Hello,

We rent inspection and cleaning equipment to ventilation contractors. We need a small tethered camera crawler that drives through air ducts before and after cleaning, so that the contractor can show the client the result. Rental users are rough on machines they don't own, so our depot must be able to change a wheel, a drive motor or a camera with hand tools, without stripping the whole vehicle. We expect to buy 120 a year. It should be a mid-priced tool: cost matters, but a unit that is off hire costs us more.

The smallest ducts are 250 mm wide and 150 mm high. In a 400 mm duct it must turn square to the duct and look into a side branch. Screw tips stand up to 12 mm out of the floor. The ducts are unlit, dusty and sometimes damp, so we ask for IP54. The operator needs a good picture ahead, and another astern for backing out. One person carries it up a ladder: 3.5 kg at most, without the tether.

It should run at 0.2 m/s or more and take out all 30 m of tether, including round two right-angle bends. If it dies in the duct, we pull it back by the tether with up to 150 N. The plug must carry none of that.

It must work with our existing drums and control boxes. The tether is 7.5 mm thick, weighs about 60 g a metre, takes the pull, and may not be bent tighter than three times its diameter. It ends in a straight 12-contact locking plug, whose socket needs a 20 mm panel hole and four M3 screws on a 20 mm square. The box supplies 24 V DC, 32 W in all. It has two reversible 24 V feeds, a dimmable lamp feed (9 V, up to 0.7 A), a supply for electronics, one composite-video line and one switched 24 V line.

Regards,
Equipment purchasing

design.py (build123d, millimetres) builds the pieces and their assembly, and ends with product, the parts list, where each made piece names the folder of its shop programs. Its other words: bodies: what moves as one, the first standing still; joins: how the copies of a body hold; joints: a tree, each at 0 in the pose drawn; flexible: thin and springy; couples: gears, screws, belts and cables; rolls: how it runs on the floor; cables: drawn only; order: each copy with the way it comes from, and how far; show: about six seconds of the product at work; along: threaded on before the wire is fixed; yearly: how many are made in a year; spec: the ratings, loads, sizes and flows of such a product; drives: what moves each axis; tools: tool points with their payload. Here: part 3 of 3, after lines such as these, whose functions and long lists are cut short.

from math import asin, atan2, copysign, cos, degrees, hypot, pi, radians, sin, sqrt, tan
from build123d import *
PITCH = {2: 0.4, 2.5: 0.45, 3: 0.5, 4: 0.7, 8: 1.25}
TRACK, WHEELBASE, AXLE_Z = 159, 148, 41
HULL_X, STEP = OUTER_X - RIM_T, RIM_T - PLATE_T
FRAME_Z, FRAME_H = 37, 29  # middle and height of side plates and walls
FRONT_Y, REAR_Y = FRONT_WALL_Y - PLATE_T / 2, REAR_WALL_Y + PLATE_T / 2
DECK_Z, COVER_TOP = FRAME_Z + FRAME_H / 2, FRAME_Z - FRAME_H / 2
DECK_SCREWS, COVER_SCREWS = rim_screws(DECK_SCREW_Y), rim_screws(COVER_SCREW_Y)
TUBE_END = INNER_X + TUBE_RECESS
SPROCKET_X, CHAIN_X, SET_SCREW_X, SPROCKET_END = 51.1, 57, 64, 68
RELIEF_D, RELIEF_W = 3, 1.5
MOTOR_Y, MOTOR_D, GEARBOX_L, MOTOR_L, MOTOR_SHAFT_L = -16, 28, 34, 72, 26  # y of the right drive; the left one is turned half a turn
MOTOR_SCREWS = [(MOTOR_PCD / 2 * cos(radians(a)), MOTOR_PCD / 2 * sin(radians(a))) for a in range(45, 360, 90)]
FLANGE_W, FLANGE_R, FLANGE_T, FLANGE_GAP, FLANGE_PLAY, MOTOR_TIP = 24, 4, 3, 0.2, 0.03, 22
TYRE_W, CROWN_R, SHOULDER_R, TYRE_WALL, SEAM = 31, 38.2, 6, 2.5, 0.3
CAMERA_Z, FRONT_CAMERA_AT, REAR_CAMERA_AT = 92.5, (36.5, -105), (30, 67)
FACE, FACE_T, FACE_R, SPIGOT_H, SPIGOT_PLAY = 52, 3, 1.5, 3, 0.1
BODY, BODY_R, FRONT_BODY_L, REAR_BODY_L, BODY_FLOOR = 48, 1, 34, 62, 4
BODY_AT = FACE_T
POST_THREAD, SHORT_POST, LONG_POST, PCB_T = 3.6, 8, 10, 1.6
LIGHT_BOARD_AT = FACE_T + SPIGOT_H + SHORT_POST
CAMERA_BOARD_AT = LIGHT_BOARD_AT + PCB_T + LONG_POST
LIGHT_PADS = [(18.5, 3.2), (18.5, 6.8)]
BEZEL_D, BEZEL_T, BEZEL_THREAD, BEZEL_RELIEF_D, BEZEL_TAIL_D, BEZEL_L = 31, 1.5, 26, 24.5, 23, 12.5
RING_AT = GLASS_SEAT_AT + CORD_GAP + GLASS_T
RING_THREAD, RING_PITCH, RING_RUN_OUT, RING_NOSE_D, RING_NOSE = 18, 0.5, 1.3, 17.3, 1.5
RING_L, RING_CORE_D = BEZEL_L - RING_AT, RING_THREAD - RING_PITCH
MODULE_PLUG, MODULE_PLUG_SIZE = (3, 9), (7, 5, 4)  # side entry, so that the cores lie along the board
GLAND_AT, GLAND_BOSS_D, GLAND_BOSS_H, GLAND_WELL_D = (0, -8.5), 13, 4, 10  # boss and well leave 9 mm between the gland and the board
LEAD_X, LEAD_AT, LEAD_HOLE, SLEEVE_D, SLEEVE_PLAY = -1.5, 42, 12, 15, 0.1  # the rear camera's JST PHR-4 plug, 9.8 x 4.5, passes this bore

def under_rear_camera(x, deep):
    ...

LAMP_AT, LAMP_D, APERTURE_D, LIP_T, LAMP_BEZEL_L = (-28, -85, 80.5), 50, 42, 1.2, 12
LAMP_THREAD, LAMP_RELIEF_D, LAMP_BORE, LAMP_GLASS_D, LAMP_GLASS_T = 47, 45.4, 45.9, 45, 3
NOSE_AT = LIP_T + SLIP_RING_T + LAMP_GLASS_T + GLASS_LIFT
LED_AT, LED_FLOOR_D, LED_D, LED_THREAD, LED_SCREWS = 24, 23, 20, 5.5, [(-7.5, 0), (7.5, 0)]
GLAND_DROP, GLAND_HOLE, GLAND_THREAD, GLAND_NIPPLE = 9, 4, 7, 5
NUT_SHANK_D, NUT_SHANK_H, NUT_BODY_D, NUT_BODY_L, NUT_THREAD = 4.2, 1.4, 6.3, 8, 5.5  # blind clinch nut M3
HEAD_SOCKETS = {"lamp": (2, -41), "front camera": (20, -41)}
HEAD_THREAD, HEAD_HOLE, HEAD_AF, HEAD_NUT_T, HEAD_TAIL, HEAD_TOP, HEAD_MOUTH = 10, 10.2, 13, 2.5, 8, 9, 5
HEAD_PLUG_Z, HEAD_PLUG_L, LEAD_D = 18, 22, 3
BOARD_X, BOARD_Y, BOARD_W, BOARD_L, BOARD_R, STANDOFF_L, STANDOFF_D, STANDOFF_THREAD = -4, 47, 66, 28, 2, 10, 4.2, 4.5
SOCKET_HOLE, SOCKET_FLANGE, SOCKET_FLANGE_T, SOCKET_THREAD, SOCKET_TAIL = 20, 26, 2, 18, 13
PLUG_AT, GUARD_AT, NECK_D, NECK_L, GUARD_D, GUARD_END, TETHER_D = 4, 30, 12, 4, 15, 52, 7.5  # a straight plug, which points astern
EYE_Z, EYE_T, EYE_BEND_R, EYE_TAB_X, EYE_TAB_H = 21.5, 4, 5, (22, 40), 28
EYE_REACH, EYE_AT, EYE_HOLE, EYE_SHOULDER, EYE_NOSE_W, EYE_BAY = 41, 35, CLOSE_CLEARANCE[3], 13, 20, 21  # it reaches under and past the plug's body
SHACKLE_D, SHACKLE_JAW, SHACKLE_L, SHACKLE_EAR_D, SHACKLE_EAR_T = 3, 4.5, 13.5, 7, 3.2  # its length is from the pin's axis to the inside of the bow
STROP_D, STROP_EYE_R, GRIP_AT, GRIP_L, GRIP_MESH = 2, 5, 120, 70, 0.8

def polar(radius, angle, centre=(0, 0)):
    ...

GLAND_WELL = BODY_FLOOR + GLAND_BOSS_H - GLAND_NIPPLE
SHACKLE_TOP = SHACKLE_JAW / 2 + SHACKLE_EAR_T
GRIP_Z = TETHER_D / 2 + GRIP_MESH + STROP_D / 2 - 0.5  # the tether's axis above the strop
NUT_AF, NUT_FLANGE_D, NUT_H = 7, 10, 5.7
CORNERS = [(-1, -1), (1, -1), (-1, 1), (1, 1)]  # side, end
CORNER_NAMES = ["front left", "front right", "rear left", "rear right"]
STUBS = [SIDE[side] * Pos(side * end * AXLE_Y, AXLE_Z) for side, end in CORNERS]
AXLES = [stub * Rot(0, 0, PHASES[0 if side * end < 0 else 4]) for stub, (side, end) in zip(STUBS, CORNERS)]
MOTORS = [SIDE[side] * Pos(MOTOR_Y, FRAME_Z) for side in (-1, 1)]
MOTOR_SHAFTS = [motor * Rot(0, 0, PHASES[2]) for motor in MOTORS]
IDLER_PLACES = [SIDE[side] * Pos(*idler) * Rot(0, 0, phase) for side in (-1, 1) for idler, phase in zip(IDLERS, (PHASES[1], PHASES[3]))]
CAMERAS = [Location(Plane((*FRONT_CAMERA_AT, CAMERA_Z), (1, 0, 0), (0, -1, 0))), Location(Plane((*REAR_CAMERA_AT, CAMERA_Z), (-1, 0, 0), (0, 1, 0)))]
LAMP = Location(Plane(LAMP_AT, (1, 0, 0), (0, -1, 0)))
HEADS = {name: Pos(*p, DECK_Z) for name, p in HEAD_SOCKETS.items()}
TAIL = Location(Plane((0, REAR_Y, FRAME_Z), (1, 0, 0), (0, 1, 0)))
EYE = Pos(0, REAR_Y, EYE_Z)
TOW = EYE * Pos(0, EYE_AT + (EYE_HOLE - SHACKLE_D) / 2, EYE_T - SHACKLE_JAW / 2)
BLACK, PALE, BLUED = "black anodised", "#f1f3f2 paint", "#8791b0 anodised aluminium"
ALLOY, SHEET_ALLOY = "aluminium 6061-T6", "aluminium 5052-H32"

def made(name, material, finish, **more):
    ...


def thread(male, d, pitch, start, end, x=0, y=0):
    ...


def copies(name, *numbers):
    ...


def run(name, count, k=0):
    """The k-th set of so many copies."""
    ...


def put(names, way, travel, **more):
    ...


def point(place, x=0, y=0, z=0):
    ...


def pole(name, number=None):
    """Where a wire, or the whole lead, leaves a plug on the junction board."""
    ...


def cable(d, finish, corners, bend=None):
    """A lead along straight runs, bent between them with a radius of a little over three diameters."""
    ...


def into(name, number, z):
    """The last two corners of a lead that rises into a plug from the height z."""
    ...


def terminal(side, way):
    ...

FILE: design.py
def tether_bow():
    """Corners of the slack that lies aside between bend guard and grip."""
    start, end = Vector(point(TAIL, z=GUARD_END)), Vector(point(TOW, 0, GRIP_AT, GRIP_Z))
    reach, middle = Vector(0, TETHER_BEND * tan(radians(BOW_ANGLE / 2)), 0), (start + end) / 2
    aside = Vector(((end - start).Y / 2 - 2 * reach.Y) * tan(radians(BOW_ANGLE)), 0, 0)
    return [start + reach, middle + aside - reach, middle + aside + reach, end - reach]


def camera_steps(k):
    back, front = (0, 1 - 2 * k, 0), (0, 2 * k - 1, 0)
    one = lambda name: f"{name}-{k + 1}"
    module = ["Front camera module-1", "Rear camera module-1"][k]
    return [{"group": f"bezel {k + 1}", "steps": [{"put": [one("Lens bezel")]}, put(one("Window seal"), back, 12), put(one("Window"), back, 12), put(one("Window ring"), back, 12)]},
            {"group": f"module {k + 1}", "steps": [{"put": [module]}, put(one("Lens"), front, 15)]},
            {"group": f"camera front {k + 1}", "steps": [
                {"put": [one("Face plate")]}, put(one("Face dowel"), back, 15), put(run("Light pipe", 6, k), front, 18), put(f"@bezel {k + 1}", front, 18),
                put(run("Short post", 4, k), back, 12), put(one("Light board"), back, 12), put(run("Long post", 4, k), back, 12),
                put(f"@module {k + 1}", back, 25), put(run("Module screw", 4, k), back, 12), put(one("Camera gasket"), back, 40)]},
            {"group": ["front camera", "rear camera"][k], "steps": [
                {"put": [["Camera body-1", "Rear camera case-1"][k]]}, *[put("Cable bush-1", BELOW, 30)] * k,
                put(f"@camera front {k + 1}", front, 40), put(run("Face screw", 4, k), front, 15),
                *([put("Case gasket-1", BELOW, 10)] if k else
                  [put("Cable gland-2", back, 12), put("Hood-1", back, 45), put(run("Hood screw", 2), back, 12),
                   put("Camera foot-1", BELOW, 20), put(run("Camera screw", 2), BELOW, 25)])]}]


def rings(n):
    return [f"Bearing inner ring-{n}", f"Bearing outer ring-{n}"]


def across(place):
    return list((place * Pos(1, 0, 0)).position - place.position)


def axle_steps(k):
    inward = (-CORNERS[k][0], 0, 0)
    return [{"group": f"axle {k + 1}", "steps": [{"put": [f"Stub axle-{k + 1}"]}, put(rings(2 * k + 1), inward, 35), put(f"Bearing spacer-{k + 1}", inward, 30),
                                                 put(rings(2 * k + 2), inward, 12), put(f"Axle clip-{k + 1}", ABOVE, 12)]},
            {"group": f"wheel {k + 1}", "steps": [{"put": [f"Rim-{k + 1}"]}, put(f"Tyre insert-{k + 1}", inward, 35), put(f"Tyre-{k + 1}", inward, 40)]}]


def plate_steps(k):
    """One side's bench work: the plate with its dowels, the motor with its bearing, the flange with its seal, and two idlers."""
    out, name = (2 * k - 1, 0, 0), SIDE_NAMES[k]
    return [{"group": f"{name} side", "steps": [{"put": [f"{name.title()} side plate-1"]}, put(run("Wall dowel", 2, k) + run("Tube dowel", 2, k), out, 14)]},
            {"group": f"{name} gearmotor", "steps": [{"put": [f"Gearmotor-{k + 1}", f"Motor shaft-{k + 1}"]}, put(rings(MOTOR_BEARINGS[k]), out, 28)]},
            {"group": f"{name} flange", "steps": [{"put": [f"Motor flange-{k + 1}"]}, put(f"Shaft seal-{k + 1}", out, 8)]},
            *[{"group": f"idler sprocket {n}", "steps": [{"put": [f"Idler-{n}"]}, put(rings(IDLER_BEARINGS[n - 1]), out, 10), put(f"Idler ring-{n}", out, 6)]}
              for n in (2 * k + 1, 2 * k + 2)]]


def motor_steps(k):
    """A motor goes into the standing frame from below, shaft first, and is swung level; it is changed the same way."""
    side, name = 2 * k - 1, SIDE_NAMES[k]
    run_out, drop = polar(-1, MOTOR_TIP)
    tip = {"at": point(MOTORS[k], 0, -MOTOR_D / 2, HULL_X), "axis": (0, -side, 0), "angle": MOTOR_TIP}
    return [put(f"@{name} gearmotor", (side * run_out, 0, drop), 110, turn=tip), put(f"@{name} flange", (side, 0, 0), 30),
            put(run("Motor screw", 4, k), (side, 0, 0), 18), put(f"Shaft key-{k + 1}", across(MOTOR_SHAFTS[k]), 6)]


def side_steps(k):
    """What goes on one side from outside, once the frame stands."""
    out, corners, one = (2 * k - 1, 0, 0), (k + 1, k + 3), lambda name: f"{name}-{k + 1}"
    return [put(copies("Felt washer", *corners), out, 45), put(copies("Axle sprocket", *corners) + [one("Motor sprocket")], out, 45),
            *[put(f"Set screw-{n}", across((AXLES + MOTOR_SHAFTS)[n - 1]), 8) for n in (*corners, k + 5)],
            put(one("Tensioner nut"), BELOW, 22),
            *[step for n in (2 * k + 1, 2 * k + 2) for step in (put(f"Idler bush-{n}", out, 12), put(f"@idler sprocket {n}", out, 12), put(f"Idler screw-{n}", out, 20))],
            *[put(f"Drive pin-{n}", across(AXLES[n - 1]), 12) for n in corners], put(copies("Hex hub", *corners), out, 25)]


def chain_steps(k):
    return [put(f"Chain guide-{k + 1}", (2 * k - 1, 0, 0.5), 20), put(run("Guide screw", 2, k), ABOVE, 15), {"put": [f"Chain-{k + 1}"], "in_place": "opened"}]


def wheel_steps(k):
    out, corners = (2 * k - 1, 0, 0), (k + 1, k + 3)
    return [*[put(f"@wheel {n}", out, 40) for n in corners], put(copies("Wheel nut", *corners), out, 20)]


ABOVE, BELOW, LEFT, RIGHT, AHEAD, BEHIND = (0, 0, 1), (0, 0, -1), (-1, 0, 0), (1, 0, 0), (0, -1, 0), (0, 1, 0)
SIDE_NAMES = ["left", "right"]
MOTOR_BEARINGS, IDLER_BEARINGS = (9, 10), (11, 12, 13, 14)  # after the axles' eight
MOTOR = "DC gear motor 28 mm, 24 V 7 W, planetary 1:76, 75 rpm, 0.55 N m rated, 1.8 A stalled, keyed shaft"
LOW_RUN, MOTOR_RUN, WIRE_RUN, HIGH_RUN = 25.2, 27.6, 29.5, 47  # heights of the leads in the hull
LOOP_Y, TETHER_BEND, BOW_ANGLE = -9, 24, 68
BOARD_PLUGS = ["Harness plug-1", *run("Camera plug", 2), *run("Power plug", 2), "Lamp plug-1"]
LEAD_DROP, LEAD_LOOP = (LEAD_X - 2.5, LEAD_AT - 3), 58.5  # across and deep: the rear camera's lead hangs off centre in its bush, beside the motor's tail
HEAD_POLES = {"Lamp": 3, "Camera": 4}
MODULE_ENTRY = (MODULE_PLUG[0], MODULE_PLUG[1] - MODULE_PLUG_SIZE[1] / 2, -CAMERA_BOARD_AT - PCB_T - MODULE_PLUG_SIZE[2] / 2)
JACKET_END = BODY_FLOOR - BODY_AT - FRONT_BODY_L

product = {
    "name": "Duct inspection camera crawler",
    "yearly": 120,
    "pieces": {
        **made("Left side plate", ALLOY, BLACK), **made("Right side plate", ALLOY, BLACK), **made("Front wall", ALLOY, BLACK), **made("Rear wall", ALLOY, BLACK),
        **made("Front cross tube", ALLOY, BLUED), **made("Rear cross tube", ALLOY, BLUED), **made("Deck", SHEET_ALLOY, BLACK),
        **made("Bottom cover", "stainless steel 304", "black paint"),
        **made("Pull eye", "stainless steel 304", "stainless steel"), **made("Stub axle", "stainless steel 303", "stainless steel"),
        **made("Bearing spacer", ALLOY, "aluminium"), **made("Tensioner nut", "stainless steel 303", "stainless steel"),
        **made("Chain guide", "acetal (POM)", "black plastic"), **made("Motor flange", ALLOY, BLACK),
        **made("Felt washer", "felt", "grey felt"), **made("Axle sprocket", "steel C45", "zinc steel"),
        **made("Motor sprocket", "steel C45", "zinc steel"), **made("Idler", "steel C45", "zinc steel"),
        **made("Idler bush", "stainless steel 303", "stainless steel"), **made("Hex hub", ALLOY, "aluminium"), **made("Rim", ALLOY, "aluminium"),
        **made("Face plate", ALLOY, PALE, threads=[thread(False, BEZEL_THREAD, 1, 0, -FACE_T - SPIGOT_H)]),
        **made("Lens bezel", ALLOY, BLUED, threads=[thread(True, BEZEL_THREAD, 1, -RELIEF_W, -7), thread(False, RING_THREAD, RING_PITCH, -BEZEL_L, -RING_AT - RING_RUN_OUT)]),
        **made("Window ring", ALLOY, BLACK, threads=[thread(True, RING_THREAD, RING_PITCH, -RING_NOSE, -RING_L)]),
        **made("Light board", "FR4", "green plastic"),
        **made("Camera body", ALLOY, BLACK, threads=[thread(False, 8, PITCH[8], -FRONT_BODY_L - GLAND_BOSS_H, BODY_FLOOR - FRONT_BODY_L - GLAND_WELL, *GLAND_AT)]),
        **made("Rear camera case", ALLOY, BLACK), **made("Hood", SHEET_ALLOY, PALE), **made("Camera foot", ALLOY, BLACK),
        **made("Cable bush", "acetal (POM)", "black plastic"),
        **made("Lamp housing", ALLOY, BLACK, threads=[thread(True, LAMP_THREAD, 1, -NOSE_AT, RELIEF_W - LAMP_BEZEL_L)]),
        **made("Lamp bezel", ALLOY, PALE, threads=[thread(False, LAMP_THREAD, 1, -LAMP_BEZEL_L, -NOSE_AT)]),
        **made("Reflector", ALLOY, "aluminium"), **made("Lamp yoke", "mild steel S235", "black paint"), **made("Junction board", "FR4", "green plastic"),
        "Gearmotor": {"bought": MOTOR, "finish": "steel", "material": "steel", "grams": 203, "threads": [thread(False, 3, 0.5, 0, -5.5, *p) for p in MOTOR_SCREWS]},
        "Motor shaft": {"bought": MOTOR, "finish": "steel", "material": "steel", "grams": 7},
        "Chain": {"bought": "roller chain ISO 04, 6 mm pitch, 70 links with joining link, stainless", "finish": "stainless steel", "material": "stainless steel", "grams": 50},
        "Tyre": {"bought": "spiked model-car tyre 82 x 31, 52 mm bead", "finish": "black rubber", "material": "rubber NR", "grams": 33.5},
        "Tyre insert": {"bought": "model-car foam ring 70 x 52 x 15", "finish": "grey foam", "material": "foam", "grams": 1.5},
        "Shaft seal": {"bought": "radial lip seal 6 x 12 x 2, NBR", "finish": "black rubber", "material": "rubber NBR", "grams": 0.5},
        "Idler ring": {"bought": "snap ring for bores SB 13, retaining clip 1 thick, stainless", "finish": "stainless steel", "material": "stainless spring steel 301",
                       "grams": 0.4, "flexible": True},
        "Shaft key": {"bought": "parallel key DIN 6885 A 2 x 2 x 12", "finish": "steel", "material": "steel", "grams": 0.4},
        **{name: {"bought": f"O-ring {size}, NBR 70", "finish": "black rubber", "material": "rubber NBR", "grams": grams}
           for name, size, grams in (("Deck gasket", "142 x 2", 1.8), ("Cover gasket", "142 x 2", 1.8), ("Camera gasket", "45 x 1.5", 0.3), ("Case gasket", "50 x 1.5", 0.4))},
        "Bearing inner ring": {"bought": "BEARING 686"}, "Bearing outer ring": {"bought": "BEARING 686"},
        "Front camera module": {"bought": "colour board camera 32 x 32, 12 V 1.2 W, composite video", "finish": "black plastic", "material": "FR4", "grams": 9,
                                "threads": [thread(False, 12, 0.5, 10, 2)]},
        "Rear camera module": {"bought": "monochrome board camera 32 x 32, 12 V 1.2 W, composite video", "finish": "black plastic", "material": "FR4", "grams": 9,
                               "threads": [thread(False, 12, 0.5, 10, 2)]},
        "Lens": {"bought": "board lens M12 x 0.5, 4.3 mm, 78 degrees", "finish": "#262238 plastic", "material": "glass", "grams": 4, "threads": [thread(True, 12, 0.5, -3.5, -13)]},
        "Window": {"bought": "glass window 16 x 1.5", "finish": "clear", "material": "glass", "grams": 0.8},
        "Light pipe": {"bought": "panel light pipe 3 x 12.5", "finish": "clear", "material": "PC", "grams": 0.1},
        "Short post": {"bought": "hexagon standoff M2 x 8, male-female", "finish": "brass", "material": "brass", "grams": 0.7,
                       "threads": [thread(True, 2, 0.4, 0, 3), thread(False, 2, 0.4, -SHORT_POST, 5 - SHORT_POST)]},
        "Long post": {"bought": "hexagon standoff M2 x 10, male-female", "finish": "brass", "material": "brass", "grams": 0.9,
                      "threads": [thread(True, 2, 0.4, 0, 4.5), thread(False, 2, 0.4, -LONG_POST, 5 - LONG_POST)]},
        "LED module": {"bought": "white LED module on 20 mm aluminium board, 9 V 6 W", "finish": "yellow plastic", "material": "aluminium", "grams": 2},
        "Lamp glass": {"bought": "clear glass window 45 x 3, toughened", "finish": "clear", "material": "glass", "grams": 12},
        "Slip washer": {"bought": "PTFE washer 42 x 45 x 0.5", "finish": "white plastic", "material": "PTFE", "grams": 0.2},
        "Cable gland": {"bought": "cable gland M8 for 3 mm, IP68", "finish": "black plastic", "material": "PA6", "grams": 2, "threads": [thread(True, 8, PITCH[8], 0, -GLAND_NIPPLE)]},
        "Lead liner": {"bought": "silicone sleeving 3 x 4, 15 long", "finish": "white rubber", "material": "silicone", "grams": 0.1},
        "Wheel nut": {"bought": "flange nut with nylon insert M4", "finish": "stainless steel", "material": "stainless steel", "grams": 1.4,
                      "threads": [thread(False, 4, PITCH[4], 0, NUT_H)]},
        **{f"{head} socket": {"bought": f"M8 panel socket, {poles} poles, 3 A, IP67, rear mounting, with lead", "finish": "black plastic", "material": "PA6", "grams": 4,
                              "threads": [thread(True, HEAD_THREAD, 0.75, 0, HEAD_TOP), thread(False, 8, 1, HEAD_TOP, HEAD_TOP - HEAD_MOUTH)]} for head, poles in HEAD_POLES.items()},
        **{f"{head} connector": {"bought": f"M8 angled plug, {poles} poles, 3 A, IP67, moulded on 3 mm lead", "finish": "black plastic", "material": "PA6", "grams": 5,
                                 "threads": [thread(True, 8, 1, HEAD_TOP - HEAD_MOUTH, HEAD_TOP)]} for head, poles in HEAD_POLES.items()},
        "Panel nut": {"bought": "panel nut M10 x 0.75", "finish": "black plastic", "material": "PA6", "grams": 0.3,
                      "threads": [thread(False, HEAD_THREAD, 0.75, 0, HEAD_NUT_T)]},

        "Blind nut": {"bought": "blind self-clinching nut M3", "finish": "stainless steel", "material": "stainless steel", "grams": 1,
                      "threads": [thread(False, 3, PITCH[3], NUT_SHANK_H, -NUT_THREAD)]},
        **{name: {"bought": "D-shackle 3 mm, 4.5 mm jaw, slotted pin, stainless, 80 kg", "finish": "stainless steel", "material": "stainless steel", "grams": grams,
                  "threads": [thread(male, SHACKLE_D, PITCH[3], -SHACKLE_JAW / 2, -SHACKLE_TOP)]} for name, male, grams in (("Shackle", False, 3), ("Shackle pin", True, 1))},
        "Tether grip": {"bought": "wire mesh cable grip for 6 to 8 mm, offset eye, stainless, 1 kN", "finish": "stainless steel", "material": "stainless steel", "grams": 9},
        "Standoff": {"bought": "blind self-clinching standoff M3 x 10", "finish": "stainless steel", "material": "stainless steel", "grams": 0.9,
                     "threads": [thread(False, 3, PITCH[3], STANDOFF_L, STANDOFF_L - STANDOFF_THREAD)]},
        "Harness plug": {"bought": "JST PH header and plug, 12 poles, 2 A", "finish": "white plastic", "material": "PA6", "grams": 1.5},
        "Camera plug": {"bought": "JST PH header and plug, 4 poles, 2 A", "finish": "white plastic", "material": "PA6", "grams": 0.5},
        "Power plug": {"bought": "JST PH header and plug, 2 poles, 2 A", "finish": "white plastic", "material": "PA6", "grams": 0.3},
        "Lamp plug": {"bought": "JST PH header and plug, 3 poles, 2 A", "finish": "white plastic", "material": "PA6", "grams": 0.4},
        "Tether socket": {"bought": "flange socket with panel seal, 12 poles, 3 A, IP67", "finish": "nickel", "material": "brass", "grams": 32,
                          "threads": [thread(True, SOCKET_THREAD, 1, 3, 11)]},
        "Tether plug": {"bought": "straight locking plug, 12 poles, 3 A, IP67, on 30 m of PUR tether", "finish": "nickel", "material": "brass", "grams": 34,
                        "threads": [thread(False, SOCKET_THREAD, 1, PLUG_AT, 11)]},
        "Bend guard": {"bought": "bend guard for 7.5 mm cable", "finish": "black rubber", "material": "rubber", "grams": 2},
        "Window seal": {"bought": "ORING 13x1.5"}, "Lamp seal": {"bought": "ORING 40x1.5"},
        **{name: {"bought": standard, "finish": "stainless steel"} for standard, names in {
            "ISO10642 M3x14": ["Motor screw"], "ISO10642 M3x12": ["Wall screw", "Tube screw"], "ISO10642 M3x10": ["Sunk foot screw"], "ISO10642 M3x8": ["Case screw"],
            "ISO10642 M2.5x10": ["Face screw"], "ISO7380 M3x10": ["Deck screw", "Cover screw", "Guide screw", "Yoke screw"],
            "ISO7380 M3x6": ["Hood screw", "Tab screw", "Socket screw"], "ISO7380 M4x14": ["Idler screw"], "ISO7380 M4x10": ["Foot screw", "Eye screw"],
            "ISO7380 M4x8": ["Lamp screw"], "ISO4762 M4x10": ["Camera screw"], "ISO7045 M2x5": ["Module screw"],
            "ISO7045 M2.5x6": ["LED screw"], "ISO7045 M3x5": ["Board screw"], "ISO4026 M4x5": ["Set screw"],
            "ISO2338 2x10": ["Drive pin"], "ISO2338 2x8": ["Face dowel", "Tube dowel"], "ISO2338 3x10": ["Wall dowel"], "ISO2338 3x8": ["Lid dowel"],
            "ISO2338 4x10": ["Foot dowel"], "DIN6799 4": ["Axle clip"]}.items() for name in names}},
    "bodies": {
        "frame": ["Deck-1"],
        **{f"{name} wheel": [f"{piece}-{k + 1}" for piece in ("Stub axle", "Bearing spacer", "Axle clip", "Axle sprocket", "Set screw", "Drive pin", "Hex hub", "Rim",
                                                             "Tyre insert", "Tyre", "Wheel nut")] + run("Bearing inner ring", 2, k)
           for k, name in enumerate(CORNER_NAMES)},
        **{f"{name} motor": [f"Motor shaft-{k + 1}", f"Motor sprocket-{k + 1}", f"Shaft key-{k + 1}", f"Set screw-{k + 5}", f"Bearing inner ring-{MOTOR_BEARINGS[k]}"]
           for k, name in enumerate(SIDE_NAMES)},
        **{f"idler {n}": [f"Idler-{n}", f"Idler ring-{n}", f"Bearing outer ring-{bearing}"] for n, bearing in enumerate(IDLER_BEARINGS, 1)}},
    # The axles' and motors' outer bearing rings and the drive pins are push fits, shut in by their neighbours.
    # The motors' inner bearing rings slide on, and are set with retaining compound; they go in and come out with the motor.
    # Dowels are m6 in reamed H7 holes, drawn at their nominal size
    # Screws, lens bezels, window rings and the focused lenses are set with medium thread locker, which also seals the threads that go through;
    # the butt joints of plates and walls are bedded in flange sealant, the motor flanges in a non-setting one. These films are no joins here
    "joins": [
        *[[f"Bearing inner ring-{n + 1}", f"Stub axle-{n // 2 + 1}", "press"] for n in range(8)],
        *[join for n in range(1, 5) for join in ([f"Tyre-{n}", f"Rim-{n}", "glue"], [f"Standoff-{n}", "Deck-1", "press"])],
        *[[f"Face dowel-{n}", f"Face plate-{n}", "press"] for n in (1, 2)],
        *[[f"Light pipe-{n + 1}", f"Face plate-{n // 6 + 1}", "glue"] for n in range(12)],
        *[join for n, bearing in enumerate(IDLER_BEARINGS, 1) for join in ([f"Bearing outer ring-{bearing}", f"Idler-{n}", "press"], [f"Idler ring-{n}", f"Idler-{n}", "snap"])],
        *[[piece, f"{name.title()} side plate-1", "press"] for k, name in enumerate(SIDE_NAMES) for piece in run("Wall dowel", 2, k) + run("Tube dowel", 2, k)],
        *[[f"Shaft seal-{n}", f"Motor flange-{n}", "press"] for n in (1, 2)],
        *[[f"Lid dowel-{n + 1}", ["Front wall-1", "Rear wall-1"][n % 2], "press"] for n in range(4)],
        *[[piece, "Deck-1", "press"] for piece in ["Foot dowel-1"] + run("Blind nut", 2)], ["Bend guard-1", "Tether plug-1", "press"],
        ["Tether grip-1", "Shackle-1", "linked"],
        *[[plug, "Junction board-1", "solder"] for plug in BOARD_PLUGS]],
    "joints": [
        *[{"name": f"{name} wheel", "type": "hinge", "on": "frame", "moves": f"{name} wheel", "at": point(STUBS[k], z=TUBE_END), "axis": RIGHT} for k, name in enumerate(CORNER_NAMES)],
        *[{"name": f"{name} motor", "type": "hinge", "on": "frame", "moves": f"{name} motor", "at": point(MOTORS[k], z=HULL_X), "axis": RIGHT} for k, name in enumerate(SIDE_NAMES)],
        *[{"name": f"idler {k + 1}", "type": "hinge", "on": "frame", "moves": f"idler {k + 1}", "at": point(place, z=CHAIN_X), "axis": RIGHT} for k, place in enumerate(IDLER_PLACES)]],
    # The motor drives the chain, and the chain both wheels; the front wheel is named as the leader, and "crossed" is an idler on the chain's back
    "couples": [
        couple for k, name in enumerate(SIDE_NAMES) for couple in (
            {"follows": f"rear {name} wheel", "drive": f"front {name} wheel", "between": [f"Axle sprocket-{k + 3}", f"Axle sprocket-{k + 1}"], "belt": f"Chain-{k + 1}"},
            {"follows": f"{name} motor", "drive": f"front {name} wheel", "between": [f"Motor sprocket-{k + 1}", f"Axle sprocket-{k + 1}"], "belt": f"Chain-{k + 1}"},
            *[{"follows": f"idler {n}", "drive": f"front {name} wheel", "between": [f"Idler-{n}", f"Axle sprocket-{k + 1}"], "belt": f"Chain-{k + 1}", "crossed": True}
              for n in (2 * k + 1, 2 * k + 2)])],
    # One side: 0.55 N m x 15/12 x 0.95; 75 rpm x 12/15 is 60 rpm, or 0.26 m/s
    "drives": [{"joint": f"front {name} wheel", "by": [f"Gearmotor-{k + 1}", f"Motor shaft-{k + 1}"], "rated": 0.65, "peak": 1.9, "speed": 360} for k, name in enumerate(SIDE_NAMES)],
    "rolls": {"along": AHEAD, "wheels": [[f"{name} wheel", f"Tyre-{k + 1}"] for k, name in enumerate(CORNER_NAMES)]},
    "tools": [{"on": "Face plate-1", "at": point(CAMERAS[0]), "payload_kg": 0}],
    # The control box (isolated supply, two reversing PWM drivers, lamp dimmer, camera switch) stands outside the duct; its latching stop button cuts every rail.
    # Rail 24 V 0.3 A, from the box on poles 1 and 2: fuse, surge diode and polarity diode on the junction board, then the 12 V converter.
    # Rail 12 V 0.3 A, from that converter (1 A, 15 to 42 V in): both cameras (0.1 A each) and their light boards (0.04 A each), by the two four-core camera leads.
    # Pole 3, 24 V 5 mA from the camera switch: the video relay; pole 6 is the screen.
    # Poles 7 and 8, 11 and 12, +-24 V PWM, 0.45 A rated and 1.8 A peak, from the box's drivers: right and left motor, by a red and a black wire each;
    # a resettable fuse in each pair (holds 0.5 A, trips at 1 A) cuts a stalled motor off within seconds.
    # Poles 9 and 10, 0 to 0.7 A at 9 V from the box's dimmer: the lamp, by its two-core lead, on the outer poles of the board's only three-pole header.
    # There are no brakes, encoders or fans.
    # Lamp and front camera are reached through their sockets in the deck; each camera has a service loop, so that its front draws out.
    # 150 mm of tether lie in a bow between bend guard and grip: it stays slack, and keeps a radius of three diameters, while the grip swings 90 degrees either way.
    # Only the first 0.4 m of its 30 m is drawn
    "cables": [
        cable(TETHER_D, "black rubber", [point(TAIL, z=GUARD_AT + NECK_L), *tether_bow(), point(TOW, 0, GRIP_AT + GRIP_L + 10, GRIP_Z),
                                         (0, 400, TETHER_D / 2), (0, 415, TETHER_D / 2)], TETHER_BEND),
        *[cable(1.2, colour + " plastic", [(x, REAR_Y - SOCKET_TAIL, z), (x, 65, z), (pole("tether", n + 1)[0], 48, WIRE_RUN), *into("tether", n + 1, WIRE_RUN)])
          for n, colour in enumerate(["red", "black", "violet", "yellow", "grey", "green", "orange", "brown", "blue", "pink", "white", "black"])
          for x, z in [((1.5 - n // 3) * 2.6, FRAME_Z + (n % 3 - 1) * 2.4)]],
        *[cable(1.3, colour, [start, (x, start[1], start[2]), (x, y, MOTOR_RUN), (-20, y, MOTOR_RUN), *into("left motor", n, MOTOR_RUN)])
          for colour, n, start, x, y in [("red plastic", 1, terminal(-1, 1), 38.3, 41), ("black plastic", 2, terminal(-1, -1), 39.8, 42.5)]],
        *[cable(1.3, colour, [start, (-x, start[1], start[2]), (-x, y, HIGH_RUN), (x, y, HIGH_RUN), (x, pole("right motor", n)[1], MOTOR_RUN),
                              *into("right motor", n, MOTOR_RUN)])
          for colour, n, start, x, y in [("red plastic", 1, terminal(1, 1), 38.3, -0.8), ("black plastic", 2, terminal(1, -1), 39.8, 0.8)]],
        *[cable(LEAD_D, finish, [start, (start[0], LOOP_Y, start[2]), (HEAD_SOCKETS[name][0], LOOP_Y, DECK_Z + HEAD_PLUG_Z), point(HEADS[name], 0, HEAD_PLUG_L, HEAD_PLUG_Z)])
          for name, finish, start in [("lamp", "black rubber", point(LAMP, 0, -GLAND_DROP, -LED_AT)), ("front camera", "black rubber", point(CAMERAS[0], *GLAND_AT, JACKET_END))]],
        *[cable(0.9, colour + " plastic", [point(CAMERAS[0], x, y, z) for x, y, z in [
            (GLAND_AT[0] - 0.7 * k, GLAND_AT[1], JACKET_END), (GLAND_AT[0] - 0.7 * k, GLAND_AT[1], deep), (-15, GLAND_AT[1], deep), (-15, -1, deep),
            (MODULE_ENTRY[0] + 1.25 * k, -1, deep), (MODULE_ENTRY[0] + 1.25 * k, MODULE_ENTRY[1], deep)]])
          for k, colour in zip((-1.5, -0.5, 0.5, 1.5), ("red", "black", "yellow", "grey")) for deep in [MODULE_ENTRY[2] + 0.2 - 0.7 * k]],
        cable(LEAD_D, "black rubber", [point(HEADS["lamp"], z=-HEAD_TAIL), *[(x, y, LOW_RUN) for x, y in [
            HEAD_SOCKETS["lamp"], (-34.5, -41), (-34.5, -1.8), (38, -1.8), (38, pole("lamp")[1])]], *into("lamp", None, LOW_RUN)]),
        cable(LEAD_D, "grey plastic", [point(HEADS["front camera"], z=-HEAD_TAIL), *[(x, y, LOW_RUN) for x, y in [
            HEAD_SOCKETS["front camera"], (2, -46), (-38, -46), (-38, 1.8), (34.5, 1.8), (34.5, 44), (-5, 44)]], *into("front camera", None, LOW_RUN)]),
        cable(LEAD_D, "grey plastic", [*[point(CAMERAS[1], *p) for p in [
            MODULE_ENTRY, (MODULE_ENTRY[0], -11, MODULE_ENTRY[2]), (MODULE_ENTRY[0], -11, -LEAD_LOOP), (LEAD_DROP[0], 10, -LEAD_LOOP), (LEAD_DROP[0], 10, -LEAD_DROP[1])]],
            (*under_rear_camera(*LEAD_DROP), LOW_RUN), *into("rear camera", None, LOW_RUN)]),
        *[cable(0.9, colour, [point(camera, x, y, -LIGHT_BOARD_AT - PCB_T), point(camera, x, y, -CAMERA_BOARD_AT - 4), point(camera, 13, y, -CAMERA_BOARD_AT - 4)])
          for camera in CAMERAS for colour, (x, y) in zip(("red plastic", "black plastic"), LIGHT_PADS)]],
    "order": [
        *[step for k in range(4) for step in axle_steps(k)],
        *[{"group": f"{end} tube", "steps": [{"put": [f"{end.title()} cross tube-1"]}, put(f"@axle {n}", LEFT, 35), put(f"@axle {n + 1}", RIGHT, 35)]}
          for end, n in (("front", 1), ("rear", 3))],
        *plate_steps(0), *plate_steps(1),
        *camera_steps(0), *camera_steps(1),
        {"group": "lamp front", "steps": [{"put": ["Lamp bezel-1"]}, put("Slip washer-1", BEHIND, 15), put("Lamp glass-1", BEHIND, 15)]},
        {"group": "lamp", "steps": [
            {"put": ["Lamp housing-1"]}, put("LED module-1", AHEAD, 25), put(run("LED screw", 2), AHEAD, 30), put("Reflector-1", AHEAD, 20), put("Lamp seal-1", AHEAD, 10),
            put("@lamp front", AHEAD, 15), put("Lead liner-1", BEHIND, 25), put("Cable gland-1", BEHIND, 12),
            put("Lamp yoke-1", BELOW, 40), put("Lamp screw-1", LEFT, 12), put("Lamp screw-2", RIGHT, 12)]},
        {"group": "board", "steps": [{"put": ["Junction board-1"]}, put(BOARD_PLUGS, BELOW, 12)]},
        {"group": "bare deck", "steps": [
            {"put": ["Deck-1"]}, put(run("Standoff", 4), ABOVE, 15), put(run("Blind nut", 2), BELOW, 12), put("Foot dowel-1", ABOVE, 12),
            put(["Lamp socket-1", "Camera socket-1"], BELOW, 15), put(run("Panel nut", 2), ABOVE, 10)]},
        # Built upside down: the case's O-ring lies stretched in its groove, and the deck is laid on it, over the lead and its plug
        {"group": "deck", "steps": [
            {"put": ["@rear camera"]}, put("@bare deck", BELOW, 30), put(run("Case screw", 4), BELOW, 15),
            put("@board", BELOW, 20), put(run("Board screw", 4), BELOW, 12), put("Deck gasket-1", BELOW, 25)]},
        {"put": ["@right side"]}, put("@front tube", LEFT, 55), put("@rear tube", LEFT, 55), put(run("Tube screw", 4, 1), RIGHT, 18),
        put(["Front wall-1", "Rear wall-1"], LEFT, 20), put(run("Wall screw", 4, 1), RIGHT, 18),
        put("@left side", LEFT, 125), put(run("Tube screw", 4) + run("Wall screw", 4), LEFT, 18),
        put(run("Lid dowel", 2), ABOVE, 12), put(run("Lid dowel", 2, 1), BELOW, 12), *motor_steps(0), *motor_steps(1), *side_steps(0), *side_steps(1),
        put("Tether socket-1", BEHIND, 20), put(run("Socket screw", 4), BEHIND, 12), put("Pull eye-1", BEHIND, 15), put(run("Eye screw", 2), BEHIND, 15),
        put("@deck", ABOVE, 35), put(run("Deck screw", len(DECK_SCREWS)), ABOVE, 15), *chain_steps(0), *chain_steps(1),
        {"group": "cover", "steps": [{"put": ["Bottom cover-1"]}, put("Cover gasket-1", ABOVE, 10)]},
        put("@cover", BELOW, 15), put(run("Cover screw", len(COVER_SCREWS)), BELOW, 15), *wheel_steps(0), *wheel_steps(1),
        put("@front camera", ABOVE, 25), put(["Foot screw-1", "Sunk foot screw-1"], BELOW, 15),
        put("@lamp", ABOVE, 20), put("Tab screw-1", BELOW, 12), put(run("Yoke screw", 2), ABOVE, 15), put(["Lamp connector-1", "Camera connector-1"], ABOVE, 10),
        {"group": "tether", "steps": [{"put": ["Tether plug-1"]}, put("Bend guard-1", BEHIND, 12)]}, put("@tether", BEHIND, 15),
        {"group": "tow", "steps": [{"put": ["Shackle-1"]}, {"put": ["Tether grip-1"], "along": "Shackle-1"}]}, put("@tow", BEHIND, 15), put("Shackle pin-1", BELOW, 15)],
    "show": [{"light": True, "seconds": 0.7}, {"move": {"roll": 300}, "seconds": 2, "steady": True},
             {"move": {"front left wheel": 270, "front right wheel": -270}, "seconds": 1.5}, {"move": {"roll": 0}, "seconds": 2, "steady": True}],
    "spec": {"size": [TRACK + TYRE_W, None, CAMERA_Z + FACE / 2], "grams": 3000, "volts": 24, "watts": 32, "ip": 54,
             "loads": [{"on": "Pull eye-1", "newtons": 150, "way": BEHIND, "at": point(EYE, 0, EYE_AT + EYE_HOLE / 2, EYE_T / 2)}]},
}
